**Kick-off: four-axis SCARA robot arm**

Integrators who build assembly cells for appliance and electronics makers need a table-mounted SCARA that places, turns and presses in parts of up to 7 kg. We plan 1,000 a year. Our cabinet controls it and supplies 220 V to the motors and 24 V.

**Motion**
- Reach 600 mm, vertical stroke 200 mm.
- Speeds: 420°/s at the first joint, 720°/s at the second, 1,100 mm/s vertically, 2,000°/s at the tool.
- Sweep of at least ±115° at the first joint and ±135° at the second, and a full turn of the tool.
- Repeatability ±0.03 mm in the plane.
- It presses down with 150 N. When power fails, 150 N on the tool must not sink, yet an operator must be able to free the tool at the arm.
- After a month's shutdown it starts without a homing run.

**Fit**
- Tables have M8 threads on a 150 mm square and two 6 mm pins, 150 mm apart and 23 mm behind the rear threads. The foot gets 240 x 200 mm.
- Grippers clamp on a 16 mm h7 shank, 30 mm long.
- The raised shank must clear fixtures 130 mm above the table.
- Two 6 mm air lines, one 4 mm air line, 15 signal wires and Ethernet must be available on the outer arm.
- At most 25 kg, so that one fitter can lift it.

**Surroundings**
Dry factory halls, 5 to 40 °C, IP20, inside a guarded cell. ISO 10218-1 applies to the arm with its cabinet.

**Our shop**
We build small machinery. We cannot make precision gearing or hardened, ground guideways, and every arm is put together by hand at a bench.

## Design

**What the load does at 600 mm**

The 7 kg payload at full reach has an inertia of 7 x 0.6² = 2.5 kg m² about the shoulder. I estimate 2 more for the arms, so 4.5 in all. Pressing with 150 N gives the shoulder bearing 150 x 0.6 = 90 N m of tilting moment. Both arms swing horizontally, so gravity never drives them. Only the vertical axis can fall.

I split the reach into 325 mm for the inner arm and 275 mm for the outer. Folded to 150°, the tool shaft stands 163 mm from the shoulder axis, which is clear of a pedestal with a 78 mm front radius.

**Two joints without play**

A planetary gearbox with 3 arc minutes of play would let the tool float 0.5 mm at 600 mm. That rules it out against ±0.03 mm. I buy hat-type strain wave units with built-in crossed roller bearings: size 25 at 80:1 for the shoulder, size 20 at 50:1 for the elbow. Each has a 400 W, 6,000 rpm servo.

- Shoulder: 420°/s is 70 rpm, or 5,600 rpm at the motor. The unit allows 137 N m peak, so 137 / 4.5 = 30 rad/s², and full speed takes about 0.24 s with 7 kg.
- Elbow: 720°/s needs exactly 6,000 rpm. With an estimated 0.75 kg m², its 73 N m peak gives full speed in about 0.13 s.

Sixteen M4 screws hold the shoulder's fixed ring. At 6 kN each and a friction of 0.15 they carry 16 x 6,000 x 0.15 x 0.0385 = 554 N m, four times the peak.

The elbow motor could sit at the shoulder and drive through a belt. Moving its 1.2 kg would save 1.2 x 0.325² = 0.13 kg m², about 3%, and would put a springy belt in the joint. I stand it on the elbow axis, on the outer arm. The inner arm then holds no motor and no wire.

**One shaft that lifts and turns**

A separate screw beside a splined shaft needs a carriage and a second guide at the far end of the arm. A 16 mm ball screw spline does both jobs with two rotary nuts, and its end is the gripper's shank. The lead is 16 mm. The shaft is 415 mm long: 218 mm of travel between the stops, 134 mm through the nuts and nose cone, and the rest for collars and shank.

The lift has a 200 W motor and a 36:48 belt. It gives 0.64 x 1.333 x 2π x 0.9 / 0.016 = 302 N, which I rate at 300 N against the 150 N needed. At 1,100 mm/s the motor turns at 5,500 rpm.

The tool turns through two belts, 18:80 and 15:40, or 11.85:1, from a 100 W, 6,000 rpm motor, which at 2,000°/s turns at 2,000 / 6 x 11.85 = 3,950 rpm. One stage of that ratio would need a wheel of over 200 teeth with the 18-tooth pinion. At peak torque the second belt pulls 339 N of its allowed 420 N. Output is 3.6 N m rated and 10.8 N m peak.

With this shaft, a load can screw itself down through either nut, so both motors get a spring-applied brake. From 150 N the screw nut sees 150 x 0.016 / 2π = 0.38 N m. That is 0.29 N m at the lift brake, which holds 0.6, and 0.032 N m at the roll brake, which holds 0.32. A button on top of the outer arm releases both. A power failure takes away the cabinet's 24 V and opens its stop relay's contact, so a 24 V battery in the cabinet feeds the brakes through the button only, past that contact. Pressed, the button would drop 7 kg onto a hand, so relays in the cabinet, closed at rest, short both motors' windings when their drivers are off, and open before a driver may switch on; the sinking speed has to be tested. Battery, charger and relays go with each arm as a kit for the cabinet, which is not in the model that follows.

The extended shaft is the softest piece. The elbow can accelerate 7 kg at 73 / 0.75 x 0.275 = 27 m/s², which pulls about 190 N sideways, 255 mm below the spline nut. That bends the shaft about 2 mm, and more at full speed, where the elbow's swing alone pulls about 300 N outward and both joints together, with the arm stretched, 7 x (7.33² x 0.325 + 19.9² x 0.275) = 885 N, or if the payload's centre hangs below the shank. Fast traverses must therefore be made with the tool raised.

**Castings, cover and small pieces**

Pedestal, inner arm and outer frame are gravity die cast in A356, then milled on their seats. The inner arm cut from solid would start as a 7.9 kg block (449 x 125 x 52 mm), most of it turned to chips. At 1,000 a year a permanent mould suits better. It asks for at least 1° of draft, walls of about 6 mm, and rooms that open straight down or up. Lids of 1.5 mm aluminium close those of the pedestal and the inner arm.

The cover is injection moulded in PC-ABS, 2.5 mm thick, with its walls drafted along one pull. It also forms a skirt round the turning screw nut, against fingers. Flanges, nose cone, collars and the belt drive's idler shaft are turned. Motor plates are 4 mm laser-cut steel with slots, so that each belt is tensioned by sliding its plate.

**Getting thirteen lines past two joints**

Hollow joints would push both motors off their axes and add belts. I take the lines outside instead, in a conduit from the rear of the pedestal's deck to the top of the outer arm, with a swivelling elbow at each end. The lines lie loose for 1.4 m between ties. At most 260° of twist makes 190° a metre, and the cable is rated for 360°.

The pedestal's elbow has to be short: its top is at 235 mm, under 2 mm below the screw heads of the folded outer arm. Stops limit it to ±30°, to keep it out of the inner arm's sweep. I estimate under 3 mm of clearance there at the hard stops, to be checked on the first robot.

Each service has its own plug shape. The encoders are absolute and draw 0.2 mA from a lithium cell behind a door in the rear panel. A month takes 0.14 A h, and an AA cell holds about 2.

**Building and reaching it again**

Each reducer, flange and motor is joined on the bench and fitted as a unit. The screw nut has 0.3 mm of play in its plate. The shaft is run through both nuts first and centres the upper one, and only then are its screws tightened. The cover lifts off along the conduit while the user panel stays on its brackets. The rear panel draws back on service loops. A 5 mm gauge pin through both links sets the zero positions of shoulder and elbow.

**Check against the brief**

- Payload, reach, stroke: 7 kg, 600 mm and 200 mm by layout; met with the tool raised. With it lowered, the bending above stays open: the speeds and accelerations that the shaft bears have to be worked out before release, and the controller must keep to them.
- Speeds: met, the elbow with no margin, provided that the makers allow 5,600 and 6,000 rpm at the gears' inputs and 4,458 rpm at the screw nut, which is to be confirmed. The screw nut must also follow the tool's turning: at 2,000°/s in the adverse direction a 50-tooth wheel on it would hold the lift to 1,063 mm/s, while its 48 teeth allow (4,500 - 333) / 60 x 16 = 1,111 mm/s.
- Sweep: ±132°, ±150° and ±360°; met for each joint. The controller must bar the tool from the zone behind the pedestal where conduit and supply cables stand.
- Pressing and holding: met by the drive's and the brakes' figures above; the tilting ratings of the gears' bearings are to be confirmed with their maker.
- Freeing the tool at the arm: met, in a full power failure too, once the kit is in the cabinet. The brakes draw 0.5 A in all, so an hour at the button takes 0.5 A h of the battery's 1.2.
- Repeatability: to be tested.
- Restart after a month: met.
- Foot: 210 x 170 mm on the given bolts and pins; met. Sockets stand 24 mm out behind it, and the conduit arches further out.
- Shank: 16 h7 and 30 mm free; met. Raised, its end is 150 mm above the table; met.
- Services: three air lines, 15 wires and Ethernet; met.
- Mass: estimated at 17.5 kg; met, to be weighed.
- IP20 and 5 to 40 °C: to be tested.
- ISO 10218-1: missed at the hard stops of shoulder and elbow, which don't hold a full-speed run; the rest is to be assessed with the cabinet.

Some trade-offs are mine. The shoulder and elbow have no brakes, so a dead arm can be pushed aside by hand. Their hard stops catch a pushed or jogged arm, not a full-speed run, so the controller must brake first. They must be enlarged to stop full speed unaided, at least 0.5 x 4.5 x 7.33² = 121 J at the shoulder and 59 J at the elbow, plus what the motors' rotors and the wave generators store at up to 6,000 rpm, and may use up spare sweep. The tool's rotation has only a software limit. The inner arm holds no wire and is earthed only through the gears' bearings. Whether that will do as protective bonding has to be judged to IEC 60204-1 with the cabinet; if not, the arm needs an earth strap.

**Weak stops**

The larger stops are not in the model that follows. The travel and force of their buffers, the load on the castings and the shock that the rotors send through the gears have to be worked out first. The stops hold up the robot's release, and so do the test of the sinking speed and the limits for moving with the tool lowered.

design.py (build123d, millimetres) builds the pieces and their assembly, and ends with product, the parts list, where each made piece names the folder of its shop programs. Its other words: bodies: what moves as one, the first standing still; joins: how the copies of a body hold; joints: a tree, each at 0 in the pose drawn; stops: copies that meet at the end of a range; couples: gears, screws, belts and cables; cables: drawn only; order: each copy with the way it comes from, and how far; show: about six seconds of the product at work; stands: false if it is held, hung or bolted down; mounted: what a wall, door or bench holds; in_place: wound, tied or threaded where it sits; carries: the load of its use; yearly: how many are made in a year; spec: the ratings, loads, sizes and flows of such a product; drives: what moves each axis; tools: tool points with their payload; unit: two parts of one bought reducer or screw. Part 1 of 4:

FILE: design.py
"""Four-axis SCARA robot: 7 kg payload, 600 mm reach, 200 mm stroke."""
import functools
import math

from build123d import *


# ---------------------------------------------------------------- axes
INNER_LENGTH, OUTER_LENGTH = 325, 275
SHOULDER_POSE, ELBOW_POSE = 90, -75  # from straight ahead, which is -x
SHOULDER_RANGE, ELBOW_RANGE, ROLL_RANGE = 132, 150, 360
STROKE = 200  # the collars allow 18 more
ARM_LEVEL, FRAME_LEVEL = 180, 240  # undersides of the two arms above the table

# ---------------------------------------------------------------- shop sizes
PITCH = {3: 0.5, 4: 0.7, 5: 0.8, 6: 1, 8: 1.25, 22: 1.5, 32: 1.5}
CLEAR = {3: 3.4, 4: 4.5, 5: 5.5, 6: 6.6, 8: 9}
COUNTERBORE = {3: 6, 4: 8, 5: 10}
CLINCH_HOLE = {3: 4.2, 4: 5.4}
DRILL_POINT = 140
FIT = 0.04  # comes off every spigot
LEAD_IN = 0.5
STOCK = 1.5  # on the machined faces of castings
DRAFT, CORE_DRAFT, SHALLOW_DRAFT = 1, 1.5, 10
CAST_FILLET, CAST_CORNER = 2.5, 4.5  # at the floors of cored rooms, and in their upright corners
SHEET, PANEL, PLATE = 1.5, 2, 4
LID_RECESS, LID_GAP = 2, 0.6
DOWEL, DOWEL_LONG, DOWEL_DEEP, DOWEL_PRESS, REAM_STOCK = 4, 14, 8, 0.02, 0.2  # pressed into one piece, a slip fit in the other


def polar(radius, angle):
    return radius * math.cos(math.radians(angle)), radius * math.sin(math.radians(angle))


def circle_of(diameter, count, start=0, x=0):
    """Evenly spaced places on a bolt circle about (x, 0)."""
    return [(x + u, v) for u, v in (polar(diameter / 2, start + 360 * k / count) for k in range(count))]


def both(*places):
    """Each place and its twin across the centre line."""
    return [(x, side * y) for x, y in places for side in (1, -1)]


BIG_MOTOR = dict(frame=60, flange=7, spigot=50, spigot_high=3, circle=70, screws=4, shaft=14, shaft_long=30, shoulder=17, shoulder_high=4, rotor=30, corner=78,
                 key_from=8, end_thread=5, washer=(19, 3))
SMALL_MOTOR = dict(frame=40, flange=5, spigot=30, spigot_high=2.5, circle=46, screws=2, shaft=8, shaft_long=25, shoulder=10, shoulder_high=3, rotor=19, corner=54,
                   key_from=6, end_thread=3, washer=(12, 2))
ARM_MOTOR_LONG, LIFT_MOTOR_LONG, ROLL_MOTOR_LONG, ENCODER_LONG = 80, 58, 50, 18
KEYS = {14: (5, 20, 3, 2.3), 10: (3, 16, 1.8, 1.4), 8: (2, 18, 1.2, 1)}  # DIN 6885 A, by shaft: width, length, depth in the shaft and in the hub
HUB_PROUD, END_TAPPED = 0.5, 12  # hubs stand past the shaft's end, so that the washer clamps them
PLUG_OUT, PLUG_ASIDE, PLUG_FROM_END = 11, 6.5, 9

# ---------------------------------------------------------------- connectors: each service has its own shell and pole grid, so that no plug enters another's socket
POWER_POLES = dict(shell=(12, 12), grid=(2, 2), pitch=4.2, wall=0.8, rating="250 V 10 A")  # motor phases and earth
ENCODER_POLES = dict(shell=(8, 13), grid=(2, 4), pitch=2.5, wall=0.5, rating="30 V 1 A")  # 5 V, data, cell and screen
FEED_POLES = dict(shell=(6, 15), grid=(1, 4), pitch=3, wall=0.6, rating="50 V 3 A")  # 24 V for brakes, lamp and button
USER_POLES = dict(shell=(18, 8), grid=(8, 2), pitch=2, wall=0.5, rating="30 V 1 A")
NETWORK_POLES = dict(shell=(10, 8), grid=(3, 2), pitch=3, wall=0.5, rating="30 V 1 A")
PLUG_NOSE, COUPLER_LONG, PANEL_PLUG_LONG = 4, 13, 9

# ---------------------------------------------------------------- strain wave units, hat type, and their flanges
SHOULDER_GEAR = dict(size=25, ratio=80, spline=85, outer=110, long=36, teeth=63, thread=4, inner_circle=77, outer_circle=102, outer_screws=16, inner_seal=66, outer_seal=90)
ELBOW_GEAR = dict(size=20, ratio=50, spline=70, outer=90, long=32, teeth=51, thread=3, inner_circle=62, outer_circle=84, outer_screws=12, inner_seal=53, outer_seal=72)
SPLINE_SCREWS, SPLINE_START = 16, 11.25
SEAL_CORD, SEAL_DEEP, SEAL_WIDE = 1.5, 1.15, 2.2
FLANGE_THICK, GEAR_SEAT, MOTOR_SEAL_DIA, MOTOR_THREAD = 12, 10, 54, 6.2  # the motor's threads are blind, so that no grease gets out by them
PILOT_DEEP, PILOT_WALL = 4, 4  # the collar that centres the circular spline
GEAR_PIN, GEAR_PIN_LONG, GEAR_PIN_OUT = 3, 10, 4  # one clocks each of a unit's two rings
GEAR_PIN_HOLE = 3.2  # in the rings, loose: the seats centre them, and the screws' friction carries the torque
GREASE_PLUG, GREASE_PLUG_SEAT, GREASE_PLUG_SUNK = 22, 30, 1  # over the shoulder motor's hub screw, whose washer passes the hole
SHOULDER_FLANGE_DIA, SHOULDER_FLANGE_PLAY, SHOULDER_FLANGE_CIRCLE, SHOULDER_FLANGE_SCREWS, SHOULDER_SCREW_SUNK = 134, 0.1, 120, 8, 5.5
ELBOW_FLANGE_DIA, ELBOW_FLANGE_CIRCLE = 100, 90
SHOULDER_FLANGE_HOLES = circle_of(SHOULDER_FLANGE_CIRCLE, SHOULDER_FLANGE_SCREWS, 22.5)
ELBOW_FLANGE_HOLES = circle_of(ELBOW_FLANGE_CIRCLE, 8, 22.5)
SHOULDER_DOWEL, ELBOW_DOWEL, FRAME_DOWEL = (-SHOULDER_FLANGE_CIRCLE / 2, 0), (-ELBOW_FLANGE_CIRCLE / 2, 0), (ELBOW_FLANGE_CIRCLE / 2, 0)  # the elbow's flange lies face down

# ---------------------------------------------------------------- zero holes: a 5 mm gauge pin drops through both links with the shoulder at 0 and the elbow at 90 degrees
# The roll is zeroed with a straightedge on the quill's flat, square to the outer arm, and the lift with a depth gauge from the frame's underside.
ZERO_PIN, ZERO_RELIEF, ZERO_LAND, ZERO_BLIND = 5, 6, 14, 8
SHOULDER_ZERO_RADIUS, ELBOW_ZERO_RADIUS = 62, 58
FLANGE_ZERO, FRAME_ZERO = (SHOULDER_ZERO_RADIUS, 0), (0, ELBOW_ZERO_RADIUS)
ARM_ZEROS = [(-SHOULDER_ZERO_RADIUS, 0), (INNER_LENGTH - ELBOW_ZERO_RADIUS, 0)]

# ---------------------------------------------------------------- pedestal: z from the table, +x to the rear
BASE_RADIUS, BASE_REAR, BASE_REAR_HALF, BASE_WALL = 78, 130, 57, 6
BASE_TOP, DECK_TOP, DECK_UNDER, TURRET_RADIUS = 177, 164, 156, 74.5
DECK_SLOPE = (8, 25)
BASE_CAST_REAR, BASE_ROOM_REAR = 134.5, 125
FOOT_FRONT, FOOT_REAR, FOOT_HALF, FOOT_TOP, FOOT_BLEND, FOOT_RELIEF = 80, 131, 85, 11, 7, 4
FOOT_BOW, FOOT_FLAT, FOOT_EAR, FOOT_CORNER = 50, 30, 12, 24  # the front's radius and half its flat; the radii of the front and rear corners
FOOT_PADS = [(-90, -45, 50), (16, 35, 77), (77, 126, 66)]  # from x, to x, from y outward
FOOT_PITCH, FOOT_HOLE_X, FOOT_SEAT = 150, -61, 17
FOOT_HOLES = both((FOOT_HOLE_X, FOOT_PITCH / 2), (FOOT_HOLE_X + FOOT_PITCH, FOOT_PITCH / 2))
FOOT_DOWEL, FOOT_DOWELS = 6, both((112, 75))  # 6 H7
SHOULDER_SEAT, MOTOR_WAY = 167, 88
RIB_DIA, FLOOR_HOLES = 10, both((-35, 60), (100, 53))
WINDOW_HALF, WINDOW_LOW, WINDOW_HIGH = 37, 21, 144
REAR_SCREWS = [(side * y, z) for y, z in ((43, 22), (43, 86), (47, 156)) for side in (1, -1)]
BASE_SWIVEL_X, SWIVEL_PAD_RIM, SWIVEL_PAD_TOP = 107, 1.5, 165
BLANK_ANGLE, BLANK_LEVEL, COUNTERSINK = 257, 162, 9  # the sunk screw that blanks a thread under the inner arm
BASE_EARTH = (52, 0)  # under the deck

# ---------------------------------------------------------------- hard stops: M8 heads on buffers, 1 and 3 degrees past the ranges; the controller brakes the arms before them
STOP_THREAD, BUFFER_DIA, BUFFER_HIGH, BUFFER_STUD, STOP_TAPPED = 8, 16, 7, 12, 16
SHOULDER_STOP_RADIUS, SHOULDER_STOP_ANGLE, SHOULDER_BUFFER_ANGLE, BUFFER_BOSS_TOP = 91, 19, 19, 171
ELBOW_STOP_RADIUS, ELBOW_BUFFER_ANGLE, ELBOW_STOP_SEAT, ELBOW_STOP_SUNK = 64, 14, 14, 1
SHOULDER_STOPS = both(polar(SHOULDER_STOP_RADIUS, SHOULDER_STOP_ANGLE))
SHOULDER_BUFFERS = both(polar(SHOULDER_STOP_RADIUS, SHOULDER_BUFFER_ANGLE))
ELBOW_BUFFERS = [(INNER_LENGTH - x, y) for x, y in both(polar(ELBOW_STOP_RADIUS, ELBOW_BUFFER_ANGLE))]

# ---------------------------------------------------------------- inner arm: z from its underside, +x to the elbow
ARM_DEEP, ARM_HALF, ARM_TAIL, ARM_END_RADIUS, ARM_WALL, ARM_EDGE = 52, 61.5, 71, 52.5, 6, 1.5
SHOULDER_POCKET = SHOULDER_SEAT + GEAR_SEAT + SHOULDER_GEAR["long"] - ARM_LEVEL
ELBOW_RECESS = 5  # the elbow flange stands this far up in the outer frame
ELBOW_POCKET = FRAME_LEVEL + ELBOW_RECESS - GEAR_SEAT - ELBOW_GEAR["long"] - ARM_LEVEL
ARM_CELLS, ARM_BARRELS = [(44, 132), (140, 196), (204, 286)], (62, 54)  # between the cross ribs and the barrels round the two gears
ARM_LID_INSET, ARM_BOSS = 3, 8
ARM_LID_HOLES = both((136, 36), (200, 36)) + ELBOW_BUFFERS
SHOULDER_LID_DIA, SHOULDER_WELL, SHOULDER_WELL_FLOOR, SHOULDER_SCREW_SEAT = 113, 72, 41, 45
ELBOW_LID_DIA, ELBOW_WELL, ELBOW_WELL_TOP, ELBOW_SCREW_SEAT = 95, 54, 16, 8
SHOULDER_LID_CIRCLE, ELBOW_LID_CIRCLE, LID_SCREWS, LID_START = 83, 66, 4, 45

# ---------------------------------------------------------------- outer frame: z from its underside, +x from the elbow to the quill
FRAME_DEEP, FRAME_FLOOR = 54, 6
NOSE_X, NOSE_RADIUS, NOSE_INSIDE = 292, 46.5, 39.5
TAIL_X, TAIL_Y, TAIL_RADIUS, TAIL_INSIDE = -24, 34, 30.5, 24.5  # centre and radii of the rear corners
ELBOW_BOSS_TOP, ELBOW_BOSS_END, ELBOW_WAY = 12, 73, 80
NUT_SEAT, NUT_SEAT_DIA, CONE_RECESS = 7, 66, 1
NUT_FLOAT = 0.3  # the quill centres the screw nut over the spline nut before its screws are tightened
BOSS_DIA = 11
BELLY_SPAN, BELLY_HALF, BELLY_WINDOW = (80, 222), 30, (92, 210, 18)
BELLY_HOLES = both((87, 24), (151, 24), (215, 24))
NUT_PLATE_HOLES, NUT_PLATE_DOWELS = [(320, 0), *both((233, 35))], both((243, 35))
IDLER_CLAMPS, LIFT_CLAMPS, BRACKET_FEET = both((124, 36.5), (206, 36.5)), both((48, 42), (90, 42)), both((-26, 49), (2, 49))
TENSION_POSTS, TENSION_THREAD, TENSION_TAPPED, TENSION_BOSS = [LIFT_CLAMPS[1], IDLER_CLAMPS[0]], 6, 15, 12  # the clamps that the tension screws push against
RIM_HOLES = [place for place in NUT_PLATE_HOLES + IDLER_CLAMPS + LIFT_CLAMPS + BRACKET_FEET if place not in TENSION_POSTS]  # M4
ACCESSORY_HOLES = IDLER_CLAMPS  # M4, from below

# ---------------------------------------------------------------- top cover: z from the frame's rim
COVER_WALL, COVER_TOP, COVER_EDGE = 2.5, 158, 3
DECK_AT_QUILL, DECK_RISE = 50, 0.43
BROW_FOOT, BROW_TOP, PEAK_X = 175, (149, 126), 66
SNOUT_X, SNOUT_RADIUS, SNOUT_HALF, SNOUT_DRAFT = 291, 43, 44, 2.5  # its half width at the crease
CREASE_X, CREASE_STEP, CHEEK_FOOT, FACET_SPREAD, FACET_LEAN = 230, 1, 215, 0.22, 0.025
PIER, PIER_HALF, PIER_LEAN = [(CHEEK_FOOT, 0), (232, 0), (229, 66), (228, 66)], 48.7, 0.07  # its side view, and its half width at the rim
GUSSET_FROM, GUSSET_HALF, GUSSET_TOP = 195, 11, 80
TOWER_NOSE, TOWER_TAIL, TOWER_EDGE = 44, 26, 5
CAP_X, CAP_RADIUS, CAP_EDGE = -11, 27.5, 6
CHEEK = [(-4, 189, 49.5, 47), (30, 183, 49, 45.6), (60, 173, 48, 44), (95, 157, 47, 41), (130, 130, 47, 36), (163, 98, 47, 30)]  # z, where the scoop ends in x and y, its y at the crease
FLANK_ARC, FLANK_LEAN = [(-60, 134), (81, 100), (240, -52)], 0.06  # above this arc the flanks lean in
TURRET_DIA, TURRET_TOP, TURRET_NECK, TURRET_FOOT_DIA, TURRET_FOOT, TURRET_BLEND = 50.5, 93, 78, 65, 20, 3
SKIRT_DIA, SKIRT_BORE, SKIRT_SPAN = 59, 54, (GUSSET_TOP, 26)  # carries the turret on down to 6 over the screw nut's ring, against fingers
COVER_WINDOW, COVER_WINDOW_HALF, COVER_NOTCH = (-38, 140), 26, 9  # the window passes over the conduit's elbow
COVER_POSTS, COVER_POST_LONG, COVER_WELL = both((238, 20)), 50, 10

# ---------------------------------------------------------------- user panel and the brackets under it
SLOPE = math.degrees(math.atan2(COVER_TOP - BROW_TOP[1], BROW_TOP[0] - PEAK_X))
PANEL_SUNK = COVER_WALL + SHEET  # it lies under the cover's roof, and stays on the brackets when the cover is lifted
PANEL_REAR, PANEL_HALF, PANEL_RUN, PANEL_CORNER = -41, 38, 85, 8  # the run is measured down the slope
PANEL_SCREWS, ROOF_SCREWS, SLOPE_SCREWS = both((10, 32), (50, 32)), both((-30, 32)), both((68, 32))
TOP_SWIVEL_X, LAMP_AT, LAMP_THREAD, BUTTON_AT = -13, (44, 12), 16, (13, 2)
PORT_THREAD, PANEL_PLAY = 12, 0.3  # air unions, button and network sockets are M12 x 1
AIR_RUN, AIR_PITCH, AIR_TUBES = 32, 16.5, (6, 4, 6)
USER_AT, NETWORK_AT = (68, -6), (51, -13)
DSUB_CUT, DSUB_PITCH, DSUB_HOLE = (19.8, 11.4), 25, 3.2  # D-sub shell size E, 15 pins
BRACKET_Y, BRACKET_HEAD, BRACKET_TOE, BRACKET_KNEE = 40.5, 25, 55, 30
BRACKET_FOOT, BRACKET_FLAT, BRACKET_SLOPE, BRACKET_EARTH = (-36, 9), (-36, 58), (55, 77), (-28, 98)
BRACKET_WINDOW = (4, 74, 52, 40)  # middle, width and height
BOARD_THICK, BOARD_POST = 1.6, 8
ARM_BOARD, ARM_BOARD_AT, ARM_BOARD_HOLES = (62, 36), (8, 122), both((-27, 14), (27, 14))

# ---------------------------------------------------------------- rear panel: y across, z from the table
REAR_HALF, REAR_LOW, REAR_HIGH = 53, 14, 162
REAR_SOCKETS, SOCKET_THREADS, REAR_EARTH = [(-17, 40), (21, 40)], (28, 22), (4, 26)  # power and signal
DOOR_LEVEL, DOOR_SIZE, DOOR_CUT, DOOR_SCREW = 102, (72, 50), (66, 32), 21
REAR_AIR_LEVEL, REAR_USER_AT, REAR_NETWORK_AT = 68, (-19, 136), (21, 136)
BATTERY_BOARD, BATTERY_BOARD_HOLES = (63, 30), [(-27, -10), (27, -10)]
CELL_AT, CELL_PEG, CELL_PEGS = (0, 5), 2.65, [(-23.25, 6), (23.25, -6)]  # a board holder for one AA cell

# ---------------------------------------------------------------- quill: 16 mm ball screw spline
QUILL_DIA, QUILL_BORE, QUILL_LONG, QUILL_END, LEAD = 16, 11, 415, 150, 16
TOOL_END, TOOL_FLAT = 30, (12, 22)  # 16 h7 tool end with its 1 mm flat and 90 degree seat
GROOVE_RADIUS, GROOVE_CENTRE = 1.5, 8.7  # spline grooves
COLLAR_DIA, COLLAR_BODY, COLLAR_HIGH, COLLAR_LIP, COLLAR_SCREW_LEVEL, COLLAR_SCREW_ANGLES = 40, 38, 14, 3, 8.5, (0, 90)
COLLAR_SCREW_LONG, DOG_DIA, DOG_LONG, DOG_PLAY = 16, 3.5, 2.5, 0.1  # ISO 4028 M5: the dog points stand in holes in the quill's wall
COLLAR_TURN = -40  # from the quill's flat to the first set screw, so that both miss the spline grooves
PAD_DIA, PAD_BORE, PAD_THICK, PAD_SUNK, PAD_ROOM = 33, 18, 5, 2.5, 1  # with room to bulge
CONE_FLANGE, CONE_FLANGE_THICK, CONE_UPPER, CONE_LOWER, CONE_LEVELS = 83, 8, 64, 50, (19, 32, 43)  # levels from its top face
CONE_ROOM, CONE_MOUTH, CONE_SCREW_SUNK = [(61, 2), (52, 14), (36, 39)], 18, 3.5  # bores and their depths
CONE_CIRCLE = 74
NUT_RING, NUT_RING_LONG, NUT_FLANGE, NUT_FLANGE_THICK, NUT_CIRCLE, NUT_SCREWS = 48, 21, 64, 6, 56, 6  # catalogue sizes
NUT_BODY, NUT_PILOT, NUT_PLATE_THICK, SPLINE_NUT_LONG, SCREW_NUT_LONG = 36, 20, 8, 50, 40
SPLINE_FACE, SCREW_FACE = 15, 52  # the faces that carry the pulleys, above the frame's underside

# ---------------------------------------------------------------- belt drives
# GT tooth form. Allowed pull: 200 N for 3GT x 10, 420 N for 5GT x 15. At the motors' peak the lift belt pulls 112 N, the roll belt 112 N and the spline belt 339 N.
GT3 = dict(pitch=3, line=0.38, deep=1.14, groove=1.8, back=1.25)
GT5 = dict(pitch=5, line=0.57, deep=1.93, groove=3, back=1.9)
LIFT_STAGE = dict(form=GT3, small=36, large=48, belt=546, wide=10, level=41)  # teeth, the belt's length and width, and its lower edge above the frame's underside
ROLL_STAGE = dict(form=GT3, small=18, large=80, belt=285, wide=10, level=77)
SPLINE_STAGE = dict(form=GT5, small=15, large=40, belt=300, wide=15, level=19)
PULLEY_BORE, PULLEY_PILOT_HIGH, PULLEY_SCREWS = 17.5, 1.5, 4
SCREW_PULLEY_CIRCLE, SPLINE_PULLEY_CIRCLE, SPLINE_HUB, SPLINE_WEB, SPLINE_DISH = 27, 28, 3, 8, 46
IDLER_HUB, IDLER_HUB_LONG, IDLER_NECK, IDLER_NECK_LONG, IDLER_WEB, IDLER_DISH = 24, 22, 16, 5, 5, 66  # the necks bear on the bearings' inner rings only
IDLER_END = dict(end_thread=4, tapped=11, washer=(16, 4))  # at 4 N m each end screw clamps its hub with 5.5 kN: the neck alone holds 5.7 N m, against 4.05 at the peak
PULLEY_RIM, RIM_HIGH, BELT_ROOM, PULLEY_END = 1, 2, 1, 19  # the motors' pulleys end that far from their faces
IDLER_SHAFT, IDLER_COLLAR, IDLER_TIP, IDLER_SEAT, IDLER_WIDE, IDLER_SPAN = 12, 15, 10, 28, 8, 24
IDLER_BODY, IDLER_FLANGE, IDLER_FLANGE_THICK, IDLER_LIP, IDLER_MOUTH, IDLER_CIRCLE = 33, 48, 13, 1.5, 25, 41
SPACER_PLAY, JOURNAL_PRESS = 0.2, 0.01  # the journals are m5
IDLER_OUT, IDLER_KEY_INSET = IDLER_HUB_LONG - HUB_PROUD, 3  # the shaft beyond each bearing
ROLL_POST, POST_FLATS, ROLL_STUD = 32, 7, 6
TENSION_POST, TENSION_POST_DIA, TENSION_POST_BORE = 8, 12, 6.4  # a spacer that lifts its screw's head into the tension screw's line
LIFT_BRAKE = dict(motor=BIG_MOTOR, post=18, dia=56, long=17, flange=3, square=19, bore=28, disc=(4, 7), holes=circle_of(BIG_MOTOR["circle"], 4, 45))
ROLL_BRAKE = dict(motor=SMALL_MOTOR, post=16, dia=39, long=14, flange=2.5, square=13, bore=19, disc=(2.5, 5), holes=circle_of(51, 2))
SLOT_PLAY = 4
SLOT_WASHER, SLOT_WASHER_THICK = 9, 0.8  # ISO 10673, captive on the M4 screws that stand in slots
TAB_WIDE, TAB_HIGH, TAB_OUT, TENSION_LEVEL, TENSION_LONG = 16, 22, 1, 15, 25
LIFT_PLATE, IDLER_PLATE, ROLL_PLATE = (34, 99, 49), (110, 221, 42.5), (110, 159, 34)  # from x, to x, half width
ROLL_POSTS, ROLL_SLACK = both((119, 27), (150, 27)), 6  # the roll drive goes in that far forward, and is drawn back into its belt

# ---------------------------------------------------------------- conduit, size 29, with a swivel elbow at each end: M32 on the outer arm, flanged on the pedestal
CONDUIT_DIA, SWIVEL_THREAD, SWIVEL_BORE, SWIVEL_FLANGE, SWIVEL_NECK = 34, 32, 25, 40, 32
SWIVEL_SLEEVE, SLEEVE_LONG, SWIVEL_PLAY, SWIVEL_SPIGOT, SWIVEL_MOUTH = 28, 10, 0.2, 9, 2.5  # the bores' mouths are rounded
BEND_FROM, BEND_RADIUS, BEND_DIA, UNION_DIA, UNION_LONG = 34, 28, 35, 44, 34
SHORT_FOOT = 20  # on the pedestal the bend begins lower, so that the folded outer arm passes over it
SWIVEL_FLANGE_THICK, SWIVEL_EAR, SWIVEL_EARS = 4, 6, both((0, 24))
BASE_SWIVEL_RANGE, SWIVEL_LUG, SWIVEL_STOP, SWIVEL_LUG_TOP = 30, 30, 20, 9  # a lug between two stops, each so many degrees wide, keeps the elbow out of the inner arm's sweep
BASE_SWIVEL_POSE, TOP_SWIVEL_POSE = BASE_SWIVEL_RANGE, 28  # headings from +x
CONDUIT_WAY = [((223, 136, 210), (0.06, 0.99, -0.07)), ((212, 239, 244), (-0.15, 0.73, 0.67)), ((208, 279, 320), (0.05, 0.14, 0.99)), ((161, -18, 536), (-0.19, -0.98, -0.04)),
               ((146, -111, 533), (-0.14, -0.99, -0.03)), ((134, -196, 523), (-0.18, -0.97, -0.17))]  # up behind the pedestal and forward to the outer arm, in bends of three diameters

# ---------------------------------------------------------------- harness
POWER_DIA, SIGNAL_DIA, LEAD_DIA, WIRE_DIA, OUTER_LAY, INNER_LAY, EARTH_LAY = 5, 4.5, 3, 2, 9.3, 2.9, 11.2  # cables, and the radii at which they lie in the conduit
CABLE_BEND, ARC_STEP = 3.25, 25  # radius in diameters, and degrees from point to point
BUNDLE_DIA, TIE_THICK, TIE_WIDE, TIE_DROPS = 25, 1.2, 4.8, (70, 78)  # the harness is tied that far under the deck and under the user panel
TIED_TO = TIE_DROPS[1] + TIE_WIDE / 2
BASE_BUNDLE_X, SWEEP_RADIUS, SWEEP_LEAD = 76, 42, 19  # from the swivel it sweeps forward to there, past the cell
BOW_SPREAD, BOW_DROPS, BOW_RADIUS = 2.5, (8, 35, 62), 20  # under the user panel each line bows out to so many times its lay, which gives it slack for the swivel's turn
ANCHOR_HALF, ANCHOR_LEG, ANCHOR_TOE, ANCHOR_NOTCH = 14, 85, 6, (6, 4)  # the foot ends a toe past its holes; the notches' width and depth
ANCHOR_HOLES, ARM_ANCHOR_HOLES = both((-3.5, 10)), both((36, 10))  # from the harness's middle at the ties
ARM_ANCHOR_OFFSET, JOGGLE_DROP, JOGGLE_ANGLE = 26, 46.5, 45  # its leg passes the bow and then steps in
COUPLER_X = 45  # in-line connectors, in two tiers before the pedestal's window
POWER_COUPLERS, FEED_COUPLER, ENCODER_COUPLERS = [(-16, 27), (-16, 42), (-30, 27), (-30, 42)], (-2, 34), [(18, 27), (18, 42), (30, 27), (30, 42)]  # y and z


def pitch_radius(stage, wheel):
    return stage[wheel] * stage["form"]["pitch"] / math.tau


def centres(stage):
    """The centre distance at which a stage's belt lies on its two pulleys."""
    small, large = pitch_radius(stage, "small"), pitch_radius(stage, "large")
    free = stage["belt"] - math.pi * (small + large)
    return round((free + math.sqrt(free ** 2 - 8 * (large - small) ** 2)) / 4, 1)


LIFT_X = OUTER_LENGTH - centres(LIFT_STAGE)
IDLER_X = OUTER_LENGTH - centres(SPLINE_STAGE)
ROLL_X = IDLER_X - centres(ROLL_STAGE)
UP, DOWN = (Align.CENTER, Align.CENTER, Align.MIN), (Align.CENTER, Align.CENTER, Align.MAX)


# ================================================================ shared features
def level(z):
    return Plane.XY.offset(z)


def under(z):
    """A face that looks down, for holes that go up."""
    return Plane(origin=(0, 0, z), x_dir=(1, 0, 0), z_dir=(0, 0, -1))


def on(plane, places):
    """Places given in x and y of the piece, on a face that looks up or down."""
    return [Pos(x, y) * plane.location for x, y in places]


def turned(*outline):
    """A solid of revolution about z from (diameter, z) corners."""
    with BuildPart() as solid:
        with BuildSketch(Plane.XZ):
            Polygon(*[(d / 2, z) for d, z in outline], align=None)
        revolve(axis=Axis.Z)
    return solid.part


def point_of(drill):
    return drill / 2 / math.tan(math.radians(DRILL_POINT / 2))


def drilled_depth(thread, depth):
    return depth + 3 * PITCH[thread]


@functools.cache
def tapped(thread, depth):
    """What tap and tap drill take out below z = 0."""
    drill, deep = thread - PITCH[thread], drilled_depth(thread, depth)
    return turned((0, 0), (thread, 0), (thread, -depth), (drill, -depth), (drill, -deep), (0, -deep - point_of(drill)))


@functools.cache
def seat(diameter, depth):
    """A bore below z = 0 with its lead-in."""
    return turned((0, 3), (diameter + 2 * LEAD_IN, 3), (diameter + 2 * LEAD_IN, 0), (diameter, -LEAD_IN), (diameter, -depth), (0, -depth))


def rod(diameter, z0, z1):
    with BuildPart() as solid:
        with Locations((0, 0, min(z0, z1))):
            Cylinder(diameter / 2, abs(z1 - z0), align=UP)
    return solid.part


def dowel_hole(diameter, depth):
    """A blind hole below z = 0, reamed short of its pilot hole's end."""
    return turned((0, 0), (diameter, 0), (diameter, -depth), (round(diameter) - REAM_STOCK, -depth), (round(diameter) - REAM_STOCK, -depth - 1), (0, -depth - 1))


def drafted(sketch, z0, z1, draft, rounding=0):
    """The sketch at z0, drawn to z1 and narrowing by the draft, with the edges at z1 rounded."""
    with BuildPart() as solid:
        with BuildSketch(level(z0) if z1 > z0 else under(z0)):
            add(sketch if z1 > z0 else sketch.mirror(Plane.XZ))
        extrude(amount=abs(z1 - z0), taper=draft)
        if rounding:
            fillet(edges_at(solid, z1), rounding)
    return solid.part


def blended(plan, bosses):
    """A room's plan less its bosses and ribs, which run into the walls with a radius."""
    with BuildSketch() as room:
        add(plan)
        add(bosses, mode=Mode.SUBTRACT)
        fillet([v for v in room.vertices() if all(v.distance_to(old) > 0.01 for shape in (plan, *bosses) for old in shape.vertices())], CAST_CORNER)
    return room.sketch


def disc(diameter, x=0, y=0):
    with BuildSketch() as sketch:
        with Locations((x, y)):
            Circle(diameter / 2)
    return sketch.sketch


def oblong(x0, x1, half, corner):
    with BuildSketch() as sketch:
        with Locations(((x0 + x1) / 2, 0)):
            RectangleRounded(x1 - x0, 2 * half, corner)
    return sketch.sketch


def wrapped(*circles):
    """The outline of a band round circles (x, y, radius), listed anticlockwise."""
    ways = [math.degrees(math.atan2(b[1] - a[1], b[0] - a[0]) - math.acos((a[2] - b[2]) / math.dist(a[:2], b[:2]))) for a, b in zip(circles, circles[1:] + circles[:1])]
    with BuildSketch() as sketch:
        with BuildLine():
            for k, (x, y, r) in enumerate(circles):
                u, v, s = circles[(k + 1) % len(circles)]
                CenterArc((x, y), r, ways[k - 1], (ways[k] - ways[k - 1]) % 360)
                Line(Vector(x, y) + polar(r, ways[k]), Vector(u, v) + polar(s, ways[k]))
        make_face()
    return sketch.sketch


def through(*outline):
    """An outline in x and z, drawn right across y."""
    with BuildPart() as solid:
        with BuildSketch(Plane.XZ):
            Polygon(*outline, align=None)
        extrude(amount=120, both=True)
    return solid.part


def edges_at(shape, z):
    return [e for e in shape.edges() if abs(e.bounding_box().min.Z - z) < 0.01 and abs(e.bounding_box().max.Z - z) < 0.01]


# ================================================================ pedestal
BASE_ANCHOR_HOLES = [(BASE_BUNDLE_X - x, y) for x, y in ANCHOR_HOLES]
SWIVEL_HOLES = [(BASE_SWIVEL_X + x, y) for x, y in SWIVEL_EARS]
REAR_FACE = Plane(origin=(BASE_REAR, 0, 0), x_dir=(0, 1, 0), z_dir=(1, 0, 0))
BLANK_FACE = Plane(origin=(*polar(BASE_RADIUS - (BLANK_LEVEL - FOOT_RELIEF) * math.tan(math.radians(DRAFT)), BLANK_ANGLE), BLANK_LEVEL), z_dir=(*polar(1, BLANK_ANGLE), 0))


def pedestal_plan(inset, rear, corner):
    half = BASE_REAR_HALF - inset - corner
    return wrapped((0, 0, BASE_RADIUS - inset), (rear - corner, -half, corner), (rear - corner, half, corner))


def swivel_oval(rim=0, x=0):
    """The flange of the pedestal's elbow, or with a rim the pad under it."""
    return wrapped(*[circle for _, y in SWIVEL_EARS for circle in ((x, 0, SWIVEL_FLANGE / 2 + rim), (x, y, SWIVEL_EAR + rim))])


@functools.cache
def pedestal_room():
    """The hollow, with four ribs for the floor plate's screws and the way for the motor."""
    with BuildPart() as room:
        add(drafted(pedestal_plan(BASE_WALL, BASE_ROOM_REAR, 8), FOOT_RELIEF, DECK_UNDER, DRAFT, CAST_FILLET))
        for x, y in FLOOR_HOLES:
            add(drafted(disc(RIB_DIA + 5.5, x, y), DECK_UNDER + 1, FOOT_RELIEF - 1, DRAFT), mode=Mode.SUBTRACT)
        add(drafted(disc(MOTOR_WAY + 0.5), DECK_UNDER - 1, SHOULDER_SEAT + STOCK, CORE_DRAFT))
    return room.part


@functools.cache
def pedestal_window():
    with BuildPart() as window:
        with BuildSketch(Plane(origin=(BASE_CAST_REAR + 1, 0, (WINDOW_LOW + WINDOW_HIGH) / 2), x_dir=(0, 1, 0), z_dir=(-1, 0, 0))):
            RectangleRounded(2 * WINDOW_HALF, WINDOW_HIGH - WINDOW_LOW, 8)
        extrude(amount=17, taper=CORE_DRAFT)
    return window.part


@functools.cache
def pedestal_casting():
    top = BASE_TOP + STOCK
    left = [(FOOT_REAR - FOOT_CORNER, FOOT_HALF - FOOT_CORNER, FOOT_CORNER), (FOOT_HOLE_X, FOOT_HALF - FOOT_EAR, FOOT_EAR), (FOOT_BOW - FOOT_FRONT, FOOT_FLAT, FOOT_BOW)]
    foot = wrapped(*left, *[(x, -y, radius) for x, y, radius in left[::-1]])
    with BuildPart() as casting:
        add(drafted(pedestal_plan(0, BASE_CAST_REAR, 5), FOOT_RELIEF, top, DRAFT))
        add(rod(400, FOOT_RELIEF, FOOT_TOP))
        fillet([e for e in edges_at(casting, FOOT_TOP) if e.length < 400], FOOT_BLEND)
        add(rod(500, FOOT_RELIEF, FOOT_TOP + FOOT_BLEND + 2) - drafted(foot, FOOT_RELIEF, top, DRAFT), mode=Mode.SUBTRACT)
        for x, y in FOOT_HOLES:  # flat seats for the bolts
            add(drafted(disc(FOOT_SEAT + 1, x, y), FOOT_TOP + FOOT_BLEND, FOOT_TOP - 0.5, 4), mode=Mode.SUBTRACT)
        add(through((DECK_SLOPE[0], top), (DECK_SLOPE[1], DECK_TOP), (200, DECK_TOP), (200, top + 5), (DECK_SLOPE[0], top + 5)), mode=Mode.SUBTRACT)
        add(drafted(disc(2 * TURRET_RADIUS), DECK_TOP - 1, top, CORE_DRAFT))
        for x, y in SHOULDER_BUFFERS:
            add(drafted(wrapped((x, y, BUFFER_DIA / 2 + 2), (0.75 * x, 0.75 * y, BUFFER_DIA / 2 + 2)), DECK_TOP - 1, BUFFER_BOSS_TOP, 5))
        deck = max(casting.faces().filter_by(lambda f: f.geom_type == GeomType.PLANE and abs(f.center().Z - DECK_TOP) < 0.01), key=lambda f: f.area)
        fillet([e for e in deck.edges() if abs(e.center().Y) < BASE_REAR_HALF and e.center().X < BASE_SWIVEL_X - 3 and e.length > 30], CAST_FILLET)
        add(drafted(swivel_oval(SWIVEL_PAD_RIM, BASE_SWIVEL_X), DECK_TOP - 1, SWIVEL_PAD_TOP + STOCK, SHALLOW_DRAFT))
        for x0, x1, y0 in FOOT_PADS:
            for side in (1, -1):
                with BuildSketch(mode=Mode.PRIVATE) as pad:
                    with Locations(((x0 + x1) / 2, side * (y0 + 25))):
                        RectangleRounded(x1 - x0, 50, 4)
                    add(foot, mode=Mode.INTERSECT)
                    add(pedestal_plan(1, BASE_CAST_REAR + 20, 5), mode=Mode.SUBTRACT)
                add(drafted(pad.sketch, FOOT_RELIEF, -STOCK, SHALLOW_DRAFT))
        add(drafted(disc(SHOULDER_FLANGE_DIA - 2 * STOCK), top, SHOULDER_SEAT + STOCK, 3, CAST_FILLET), mode=Mode.SUBTRACT)
        add(pedestal_room(), mode=Mode.SUBTRACT)
        add(pedestal_window(), mode=Mode.SUBTRACT)
        split(bisect_by=REAR_FACE, keep=Keep.BOTTOM)
    return casting.part


def make_pedestal():
    with BuildPart() as pedestal:
        add(pedestal_casting())
        add(rod(400, 0, BASE_TOP), mode=Mode.INTERSECT)  # foot and top are milled
        with Locations(level(BASE_TOP)):
            add(seat(SHOULDER_FLANGE_DIA, BASE_TOP - SHOULDER_SEAT), mode=Mode.SUBTRACT)
        for thread, places in ((5, SHOULDER_FLANGE_HOLES), (4, [BASE_EARTH, *SWIVEL_HOLES])):
            with Locations(places):
                add(rod(thread, DECK_UNDER, SHOULDER_SEAT), mode=Mode.SUBTRACT)
        with BuildSketch(level(SWIVEL_PAD_TOP)):
            add(swivel_oval(SWIVEL_PAD_RIM, BASE_SWIVEL_X))
        extrude(amount=2 * STOCK, mode=Mode.SUBTRACT)
        with Locations((BASE_SWIVEL_X, 0, SWIVEL_PAD_TOP)):
            add(seat(SWIVEL_NECK, SWIVEL_SPIGOT + 4), mode=Mode.SUBTRACT)
        with Locations(SHOULDER_BUFFERS):
            add(rod(STOP_THREAD, DECK_UNDER, BUFFER_BOSS_TOP), mode=Mode.SUBTRACT)
        with Locations(BASE_ANCHOR_HOLES):
            add(rod(CLEAR[3], DECK_UNDER, DECK_TOP + 1), mode=Mode.SUBTRACT)
        with Locations(SHOULDER_DOWEL):
            add(rod(DOWEL - DOWEL_PRESS, DECK_UNDER, SHOULDER_SEAT), mode=Mode.SUBTRACT)
        with Locations(FOOT_HOLES):
            add(rod(CLEAR[8], 0, FOOT_TOP), mode=Mode.SUBTRACT)
        with Locations(FOOT_DOWELS):
            add(rod(FOOT_DOWEL, 0, FOOT_TOP + 1), mode=Mode.SUBTRACT)
        with Locations(on(under(FOOT_RELIEF), FLOOR_HOLES)):
            add(tapped(3, 8), mode=Mode.SUBTRACT)
        with Locations([REAR_FACE * Pos(y, z) for y, z in REAR_SCREWS]):
            add(tapped(4, 10), mode=Mode.SUBTRACT)
        with Locations(BLANK_FACE):
            add(turned((0, 1), (COUNTERSINK + 2, 1), (0, -COUNTERSINK / 2)), mode=Mode.SUBTRACT)
            add(tapped(4, 9.5), mode=Mode.SUBTRACT)
    return pedestal.part


# ================================================================ inner arm
def gear_holes(gear, x=0):
    return circle_of(gear["outer_circle"], gear["outer_screws"], 0, x)


def gear_pin(gear, x=0):
    """Midway between two of the output screws."""
    return circle_of(gear["outer_circle"], 1, 180 / gear["outer_screws"], x)[0]


def arm_strip(inset, x0, x1, corner):
    """The arm's plan between two stations, set in from its sides and from the barrels."""
    with BuildSketch() as strip:
        add(wrapped((0, 0, ARM_HALF - inset), (INNER_LENGTH, 0, ARM_END_RADIUS - inset)))
        with Locations(((x0 + x1) / 2, 0)):
            Rectangle(x1 - x0, 200, mode=Mode.INTERSECT)
        for x, radius in zip((0, INNER_LENGTH), ARM_BARRELS):
            add(disc(2 * (radius - ARM_WALL + inset), x), mode=Mode.SUBTRACT)
        fillet(strip.vertices(), corner)
    return strip.sketch


def arm_lid_plan(inset):
    return arm_strip(inset, ARM_CELLS[0][0] - ARM_WALL + inset, ARM_CELLS[-1][1] + ARM_WALL - inset, 4)


@functools.cache
def inner_arm_rooms():
    """What is cored from below: the gear pocket, three cells and the lids' recesses."""
    with BuildPart() as rooms:
        add(drafted(disc(SHOULDER_GEAR["outer"] - 2 * STOCK), 0, SHOULDER_POCKET - STOCK, CORE_DRAFT, CAST_FILLET))
        bosses = [wrapped((x, y, ARM_BOSS), (x, math.copysign(ARM_HALF, y), ARM_BOSS - 3)) for x, y in SHOULDER_STOPS]
        x, y = ELBOW_BUFFERS[0]
        bosses.append(wrapped((x, y, ARM_BOSS), (x, -y, ARM_BOSS), (x + 25, -y, ARM_BOSS), (x + 25, y, ARM_BOSS)))  # for the elbow's buffers and zero hole
        for x0, x1 in ARM_CELLS:
            add(drafted(blended(arm_strip(ARM_WALL, x0, x1, CAST_CORNER), bosses), LID_RECESS, ARM_DEEP - ARM_WALL, CORE_DRAFT, CAST_FILLET))
        add(drafted(arm_lid_plan(ARM_LID_INSET), 0, LID_RECESS, SHALLOW_DRAFT))
        add(drafted(disc(ELBOW_LID_DIA + 2 * LID_GAP + 1, INNER_LENGTH), 0, LID_RECESS, SHALLOW_DRAFT))
        add(drafted(disc(ELBOW_WELL, INNER_LENGTH), LID_RECESS, ELBOW_WELL_TOP, SHALLOW_DRAFT, CAST_FILLET))
    return rooms.part


@functools.cache
def inner_arm_casting():
    with BuildSketch() as plan:
        add(wrapped((-100, 0, ARM_HALF + (ARM_HALF - ARM_END_RADIUS) * 100 / INNER_LENGTH), (INNER_LENGTH, 0, ARM_END_RADIUS)))
        add(wrapped((0, 0, ARM_TAIL), (INNER_LENGTH, 0, ARM_TAIL)), mode=Mode.INTERSECT)
        fillet([v for v in plan.vertices() if v.X < 0 and abs(v.Y) > 1], 4)
    with BuildPart() as casting:
        add(drafted(plan.sketch, 0, ARM_DEEP, DRAFT))
        fillet(edges_at(casting, ARM_DEEP), ARM_EDGE)
        add(inner_arm_rooms(), mode=Mode.SUBTRACT)
        add(drafted(disc(ELBOW_GEAR["outer"] - 2 * STOCK, INNER_LENGTH), ARM_DEEP, ELBOW_POCKET + STOCK, CORE_DRAFT, CAST_FILLET), mode=Mode.SUBTRACT)
        add(drafted(disc(SHOULDER_LID_DIA + 2 * LID_GAP + 1), ARM_DEEP, ARM_DEEP - LID_RECESS, SHALLOW_DRAFT), mode=Mode.SUBTRACT)
        add(drafted(disc(SHOULDER_WELL), ARM_DEEP - LID_RECESS, SHOULDER_WELL_FLOOR, SHALLOW_DRAFT, CAST_FILLET), mode=Mode.SUBTRACT)
    return casting.part


def make_inner_arm():
    with BuildPart() as arm:
        add(inner_arm_casting())
        with Locations(under(0)):
            add(seat(SHOULDER_GEAR["outer"], SHOULDER_POCKET), mode=Mode.SUBTRACT)
        with Locations((INNER_LENGTH, 0, ARM_DEEP)):
            add(seat(ELBOW_GEAR["outer"], ARM_DEEP - ELBOW_POCKET), mode=Mode.SUBTRACT)
        with Locations(gear_holes(SHOULDER_GEAR)):
            add(rod(CLEAR[4], SHOULDER_POCKET, ARM_DEEP), mode=Mode.SUBTRACT)
            add(rod(COUNTERBORE[4], SHOULDER_SCREW_SEAT, ARM_DEEP), mode=Mode.SUBTRACT)
        with Locations(gear_holes(ELBOW_GEAR, INNER_LENGTH)):
            add(rod(CLEAR[3], 0, ELBOW_POCKET), mode=Mode.SUBTRACT)
            add(rod(COUNTERBORE[3], 0, ELBOW_SCREW_SEAT), mode=Mode.SUBTRACT)
        with Locations(on(level(ARM_DEEP - LID_RECESS), circle_of(SHOULDER_LID_CIRCLE, LID_SCREWS, LID_START))):
            add(tapped(3, 8), mode=Mode.SUBTRACT)
        with Locations(on(under(LID_RECESS), ARM_LID_HOLES + circle_of(ELBOW_LID_CIRCLE, LID_SCREWS, LID_START, INNER_LENGTH))):
            add(tapped(3, 8), mode=Mode.SUBTRACT)
        with Locations(on(under(LID_RECESS), SHOULDER_STOPS) + on(level(ARM_DEEP), ELBOW_BUFFERS)):
            add(tapped(STOP_THREAD, STOP_TAPPED), mode=Mode.SUBTRACT)
        with Locations(gear_pin(SHOULDER_GEAR), gear_pin(ELBOW_GEAR, INNER_LENGTH)):
            add(rod(GEAR_PIN - DOWEL_PRESS, 0, ARM_DEEP), mode=Mode.SUBTRACT)
        for place, (z0, z1) in zip(ARM_ZEROS, ((ZERO_LAND, ARM_DEEP), (0, ARM_DEEP - ZERO_LAND))):  # reamed at the end that faces the other link
            with Locations(place):
                add(rod(ZERO_PIN, 0, ARM_DEEP), mode=Mode.SUBTRACT)
                add(rod(ZERO_RELIEF, z0, z1), mode=Mode.SUBTRACT)
        add(rod(GREASE_PLUG, SHOULDER_POCKET, ARM_DEEP), mode=Mode.SUBTRACT)
        add(rod(GREASE_PLUG_SEAT, SHOULDER_WELL_FLOOR - GREASE_PLUG_SUNK, ARM_DEEP), mode=Mode.SUBTRACT)
    return arm.part


# ================================================================ outer frame
NUT_HOLES = circle_of(NUT_CIRCLE, NUT_SCREWS, 0, OUTER_LENGTH)
CONE_HOLES = circle_of(CONE_CIRCLE, 4, 45, OUTER_LENGTH)


def outer_plan(nose, tail):
    return wrapped((NOSE_X, 0, nose), (TAIL_X, TAIL_Y, tail), (TAIL_X, -TAIL_Y, tail))


@functools.cache
def outer_frame_casting():
    top = FRAME_DEEP + STOCK
    radius = BOSS_DIA / 2
    bosses = [wrapped((x, y, TENSION_BOSS / 2 if (x, y) in TENSION_POSTS else radius), (x, y + math.copysign(20, y), radius - 1))
              for x, y in IDLER_CLAMPS + LIFT_CLAMPS + BRACKET_FEET]  # tied to the walls
    bosses.append(wrapped((NUT_PLATE_HOLES[0][0], 0, radius), (NOSE_X + NOSE_RADIUS, 0, radius)))
    for (x, y), (u, v) in zip(NUT_PLATE_HOLES[1:], NUT_PLATE_DOWELS):
        corners = [(x, y, radius), (u, v, radius), (u, 1.4 * v, radius), (x, 1.4 * y, radius)]
        bosses.append(wrapped(*(corners if y > 0 else corners[::-1])))
    with BuildPart() as tub:
        add(drafted(blended(outer_plan(NOSE_INSIDE, TAIL_INSIDE), bosses), top, FRAME_FLOOR, DRAFT, CAST_FILLET))
        add(drafted(wrapped((0, 0, ELBOW_FLANGE_DIA / 2 + 8), (ELBOW_BOSS_END - 8, 0, 12)), 0, ELBOW_BOSS_TOP + 1, SHALLOW_DRAFT), mode=Mode.SUBTRACT)
        add(drafted(disc(NUT_SEAT_DIA + 1, OUTER_LENGTH), 0, NUT_SEAT + STOCK, SHALLOW_DRAFT), mode=Mode.SUBTRACT)
    with BuildPart() as casting:
        add(drafted(outer_plan(NOSE_RADIUS, TAIL_RADIUS), 0, top, DRAFT))
        add(tub.part, mode=Mode.SUBTRACT)
        add(drafted(disc(ELBOW_WAY - 2 * STOCK), ELBOW_BOSS_TOP + 2, 0, 3), mode=Mode.SUBTRACT)
        add(drafted(disc(NUT_RING - 2 * STOCK, OUTER_LENGTH), NUT_SEAT + STOCK + 1, 0, 3), mode=Mode.SUBTRACT)
        add(drafted(oblong(*BELLY_WINDOW, 10), FRAME_FLOOR + 1, 0, 5), mode=Mode.SUBTRACT)
    return casting.part

def make_outer_frame():
    with BuildPart() as frame:
        add(outer_frame_casting())
        add(rod(800, FRAME_DEEP, FRAME_DEEP + 5), mode=Mode.SUBTRACT)
        with Locations(under(0)):
            add(seat(ELBOW_FLANGE_DIA, ELBOW_RECESS), mode=Mode.SUBTRACT)
        add(rod(ELBOW_WAY, 0, ELBOW_BOSS_TOP + 2), mode=Mode.SUBTRACT)
        with Locations(ELBOW_FLANGE_HOLES):
            add(rod(CLEAR[4], 0, ELBOW_BOSS_TOP), mode=Mode.SUBTRACT)
            add(rod(COUNTERBORE[4], ELBOW_BOSS_TOP, FRAME_DEEP), mode=Mode.SUBTRACT)
        with Locations((OUTER_LENGTH, 0)):
            add(rod(CONE_FLANGE, 0, CONE_RECESS), mode=Mode.SUBTRACT)
            add(rod(NUT_SEAT_DIA, NUT_SEAT, FRAME_DEEP), mode=Mode.SUBTRACT)
            with Locations(level(NUT_SEAT)):
                add(seat(NUT_RING, NUT_SEAT), mode=Mode.SUBTRACT)
        with Locations(NUT_HOLES):
            add(rod(4, 0, NUT_SEAT), mode=Mode.SUBTRACT)
        with Locations(on(under(CONE_RECESS), CONE_HOLES) + on(under(0), BELLY_HOLES)):
            add(tapped(3, 8), mode=Mode.SUBTRACT)
        with Locations((ELBOW_STOP_RADIUS, 0)):
            add(rod(STOP_THREAD, 0, ELBOW_BOSS_TOP + 2), mode=Mode.SUBTRACT)
            add(rod(ELBOW_STOP_SEAT, 0, ELBOW_STOP_SUNK), mode=Mode.SUBTRACT)
        with Locations(FRAME_DOWEL):
            add(rod(DOWEL - DOWEL_PRESS, 0, ELBOW_BOSS_TOP + 2), mode=Mode.SUBTRACT)
        with Locations(on(under(0), [FRAME_ZERO])):
            add(dowel_hole(ZERO_PIN, ZERO_BLIND), mode=Mode.SUBTRACT)
        with Locations(on(level(FRAME_DEEP), RIM_HOLES) + on(under(0), ACCESSORY_HOLES)):
            add(tapped(4, 11), mode=Mode.SUBTRACT)
        with Locations(on(level(FRAME_DEEP), TENSION_POSTS)):
            add(tapped(TENSION_THREAD, TENSION_TAPPED), mode=Mode.SUBTRACT)
        with Locations(on(level(FRAME_DEEP), NUT_PLATE_DOWELS)):
            add(dowel_hole(DOWEL - DOWEL_PRESS, DOWEL_DEEP), mode=Mode.SUBTRACT)
    return frame.part


# ================================================================ top cover
def deck_level(x, wall=0):
    return DECK_AT_QUILL + DECK_RISE * (OUTER_LENGTH - x) - wall * math.hypot(1, DECK_RISE)


def cover_profile(wall):
    """The side view: deck, brow, slope and flat top."""
    with BuildPart() as profile:
        with BuildSketch(Plane.XZ):
            Polygon((-80, -20), (360, -20), (360, deck_level(360)), (BROW_FOOT, deck_level(BROW_FOOT)), BROW_TOP, (PEAK_X, COVER_TOP), (-80, COVER_TOP), align=None)
            if wall:
                offset(amount=-wall, kind=Kind.INTERSECTION)
        extrude(amount=100, both=True)
    return profile.part


def snout(wall):
    """The low nose of the cover."""
    spread = (SNOUT_HALF - SNOUT_RADIUS) / (SNOUT_X - CREASE_X)
    plan = wrapped((SNOUT_X, 0, SNOUT_RADIUS - wall), (CHEEK_FOOT - 10, 0, SNOUT_RADIUS + spread * (SNOUT_X - CHEEK_FOOT + 10) - wall))
    with BuildPart() as nose:
        add(drafted(plan, 0, TURRET_TOP + 20, SNOUT_DRAFT))
        add(through((100, -1), (360, -1), (360, deck_level(360, wall)), (100, deck_level(100, wall))), mode=Mode.INTERSECT)
        if not wall:
            fillet(nose.faces().sort_by(Axis.Z)[-1].edges(), COVER_EDGE)
        add(through((CHEEK_FOOT - 8, -1), (360, -1), (360, COVER_TOP), (CHEEK_FOOT - 8, COVER_TOP)), mode=Mode.INTERSECT)
    return nose.part


def flank(wall):
    """Bounds the tower where its sides lean in, above an arc that rises to the rear."""
    spread = (TAIL_Y + TOWER_TAIL - TOWER_NOSE) / (NOSE_X - TAIL_X)
    with BuildPart() as bound:
        for z in (-5, COVER_TOP + 5):
            side = [(x, TOWER_NOSE + spread * (NOSE_X - x) - z * math.tan(math.radians(DRAFT)) - FLANK_LEAN * (z - arc) - wall) for x, arc in FLANK_ARC]
            with BuildSketch(level(z)):
                with BuildLine():
                    near, far = ThreePointArc(*side), ThreePointArc(*[(x, -y) for x, y in side])
                    Line(near @ 0, far @ 0)
                    Line(near @ 1, far @ 1)
                make_face()
        loft(ruled=True)
    return bound.part


def cheek(wall):
    """The scoop behind the crease."""
    with BuildPart() as scoop:
        for z, x, y, deepest in CHEEK:
            front, rear, drop = CREASE_X + 5, x - (CREASE_X - x) / 5, y - deepest
            with BuildSketch(level(z)):
                with BuildLine():
                    cove = Bezier((rear, y + 0.44 * drop - wall), ((rear + front) / 2 - 12, deepest - wall), (front, deepest - wall))
                    Polyline(cove @ 1, (front, 80), (rear, 80), cove @ 0)
                make_face()
        loft()
    return scoop.part


def tower(wall):
    """The tall part, over the motors."""
    with BuildPart() as body:
        add(drafted(outer_plan(TOWER_NOSE - wall, TOWER_TAIL - wall), 0, COVER_TOP + 2, DRAFT))
        add(cover_profile(wall), mode=Mode.INTERSECT)
        add(through((CAP_X - 10, -1), (CREASE_X - wall, -1), (CREASE_X - 6 - wall, 200), (CAP_X - 10, 200)), mode=Mode.INTERSECT)
        add(flank(wall), mode=Mode.INTERSECT)
        roof = [e for f in body.faces().filter_by(GeomType.PLANE) if f.normal_at().Z > 0.5 for e in f.edges()]
        fillet([e for e in roof if abs(e.center().Y) > 20], TOWER_EDGE - wall)
        add([cheek(wall), cheek(wall).mirror(Plane.XZ)], mode=Mode.SUBTRACT)
        for side in (1, -1):  # the sides draw in to the crease
            split(bisect_by=Plane(origin=(CREASE_X, side * (SNOUT_HALF + CREASE_STEP - wall), 0), z_dir=(FACET_SPREAD, side, FACET_LEAN)), keep=Keep.BOTTOM)
    return body.part


def rear_cap(wall):
    """The rear end, which stands a little proud of the flanks."""
    with BuildSketch() as plan:
        add(outer_plan(TOWER_NOSE + CAP_RADIUS - TOWER_TAIL - wall, CAP_RADIUS - wall))
        split(bisect_by=Plane.YZ.offset(CAP_X - wall), keep=Keep.BOTTOM)
    with BuildPart() as cap:
        add(drafted(plan.sketch, 0, COVER_TOP - wall, DRAFT))
        fillet(cap.faces().sort_by(Axis.Z)[-1].edges().sort_by(Axis.X)[:-1], CAP_EDGE - wall)
    return cap.part


def turret(wall):
    neck = TURRET_DIA - 2 * wall
    return turned((0, TURRET_FOOT), (TURRET_FOOT_DIA - 2 * wall, TURRET_FOOT), (neck + 0.6, TURRET_NECK), (neck, TURRET_TOP), (0, TURRET_TOP))


def gusset(wall):
    """The rib from the turret back to the rising deck."""
    return drafted(oblong(GUSSET_FROM, OUTER_LENGTH, GUSSET_HALF - wall, 6), DECK_AT_QUILL, GUSSET_TOP - wall, SNOUT_DRAFT, COVER_EDGE - wall)


def piers(wall):
    """The three-cornered rib at the crease, on both sides."""
    with BuildPart() as pair:
        with BuildSketch(Plane.XZ):
            Polygon(*PIER, align=None)
            for shift in (wall, -wall):
                with Locations((shift, 0)):
                    Polygon(*PIER, align=None, mode=Mode.INTERSECT)
        extrude(amount=PIER_HALF + 1, both=True)
        for side in (1, -1):
            split(bisect_by=Plane(origin=(0, side * (PIER_HALF - wall), 0), z_dir=(0, side, PIER_LEAN)), keep=Keep.BOTTOM)
    return pair.part


@functools.cache
def cover_form(wall):
    """The cover's outside, or with a wall its hollow."""
    with BuildPart() as form:
        add(tower(wall))
        add(rear_cap(wall))
        add(snout(wall))
        with Locations((OUTER_LENGTH, 0)):
            add(turret(wall))
        if not wall:
            fillet(form.edges(Select.NEW), TURRET_BLEND)
        add(gusset(wall))
        add(piers(wall))
    return form.part


PANEL_PLACE = Pos(-PANEL_SUNK * math.tan(math.radians(SLOPE / 2)), 0, COVER_TOP - PANEL_SUNK)  # the user panel's underside
PANEL_SLANT = Pos(PEAK_X, 0) * Rot(0, SLOPE, 0)  # its slope, with x running down from the peak


@functools.cache
def cover_hollow():
    """The hollow, less the turret's skirt and the two cups that reach down to the posts on the nut plate."""
    with BuildPart() as hollow:
        add(cover_form(COVER_WALL))
        with Locations((OUTER_LENGTH, 0)):
            add(drafted(disc(SKIRT_DIA), *SKIRT_SPAN, DRAFT) - drafted(disc(SKIRT_BORE), *SKIRT_SPAN[::-1], DRAFT), mode=Mode.SUBTRACT)
        for x, y in COVER_POSTS:
            add(drafted(disc(COVER_WELL + 2 * COVER_WALL, x, y), deck_level(x) + 5, NUT_PLATE_THICK + COVER_POST_LONG, 2), mode=Mode.SUBTRACT)
    return hollow.part


@functools.cache
def cover_openings():
    """The window over the user panel, notched for the panel's own screws; the screw holes; and the two wells in the deck."""
    floor = NUT_PLATE_THICK + COVER_POST_LONG
    with BuildPart() as openings:
        add(drafted(oblong(*COVER_WINDOW, COVER_WINDOW_HALF, 7), COVER_TOP + 1, BROW_TOP[1] - 2, 2))
        for x, y in PANEL_SCREWS[::2]:
            add(drafted(wrapped((x + PANEL_PLACE.position.X, y, COVER_NOTCH / 2), (x + PANEL_PLACE.position.X, -y, COVER_NOTCH / 2)), COVER_TOP + 1, COVER_TOP - 4, 2))
        for x, y in ROOF_SCREWS:
            add(drafted(disc(CLEAR[4] + 0.5, x + PANEL_PLACE.position.X, y), COVER_TOP + 1, COVER_TOP - 4, 2))
        for run, y in SLOPE_SCREWS:
            at = (PANEL_PLACE * PANEL_SLANT * Pos(run, y, SHEET + COVER_WALL / 2)).position
            add(drafted(disc(CLEAR[4] + 1.5, at.X, y), at.Z + 4, at.Z - 4, 2))
        for x, y in COVER_POSTS:
            add(drafted(disc(COVER_WELL, x, y), deck_level(x) + 5, floor + COVER_WALL, 2))
            add(drafted(disc(CLEAR[4] + 0.3, x, y), floor + COVER_WALL, floor - 1, 2))
    return openings.part


def make_top_cover():
    with BuildPart() as cover:
        add(cover_form(0))
        add(cover_hollow(), mode=Mode.SUBTRACT)
        add(cover_openings(), mode=Mode.SUBTRACT)
    return cover.part
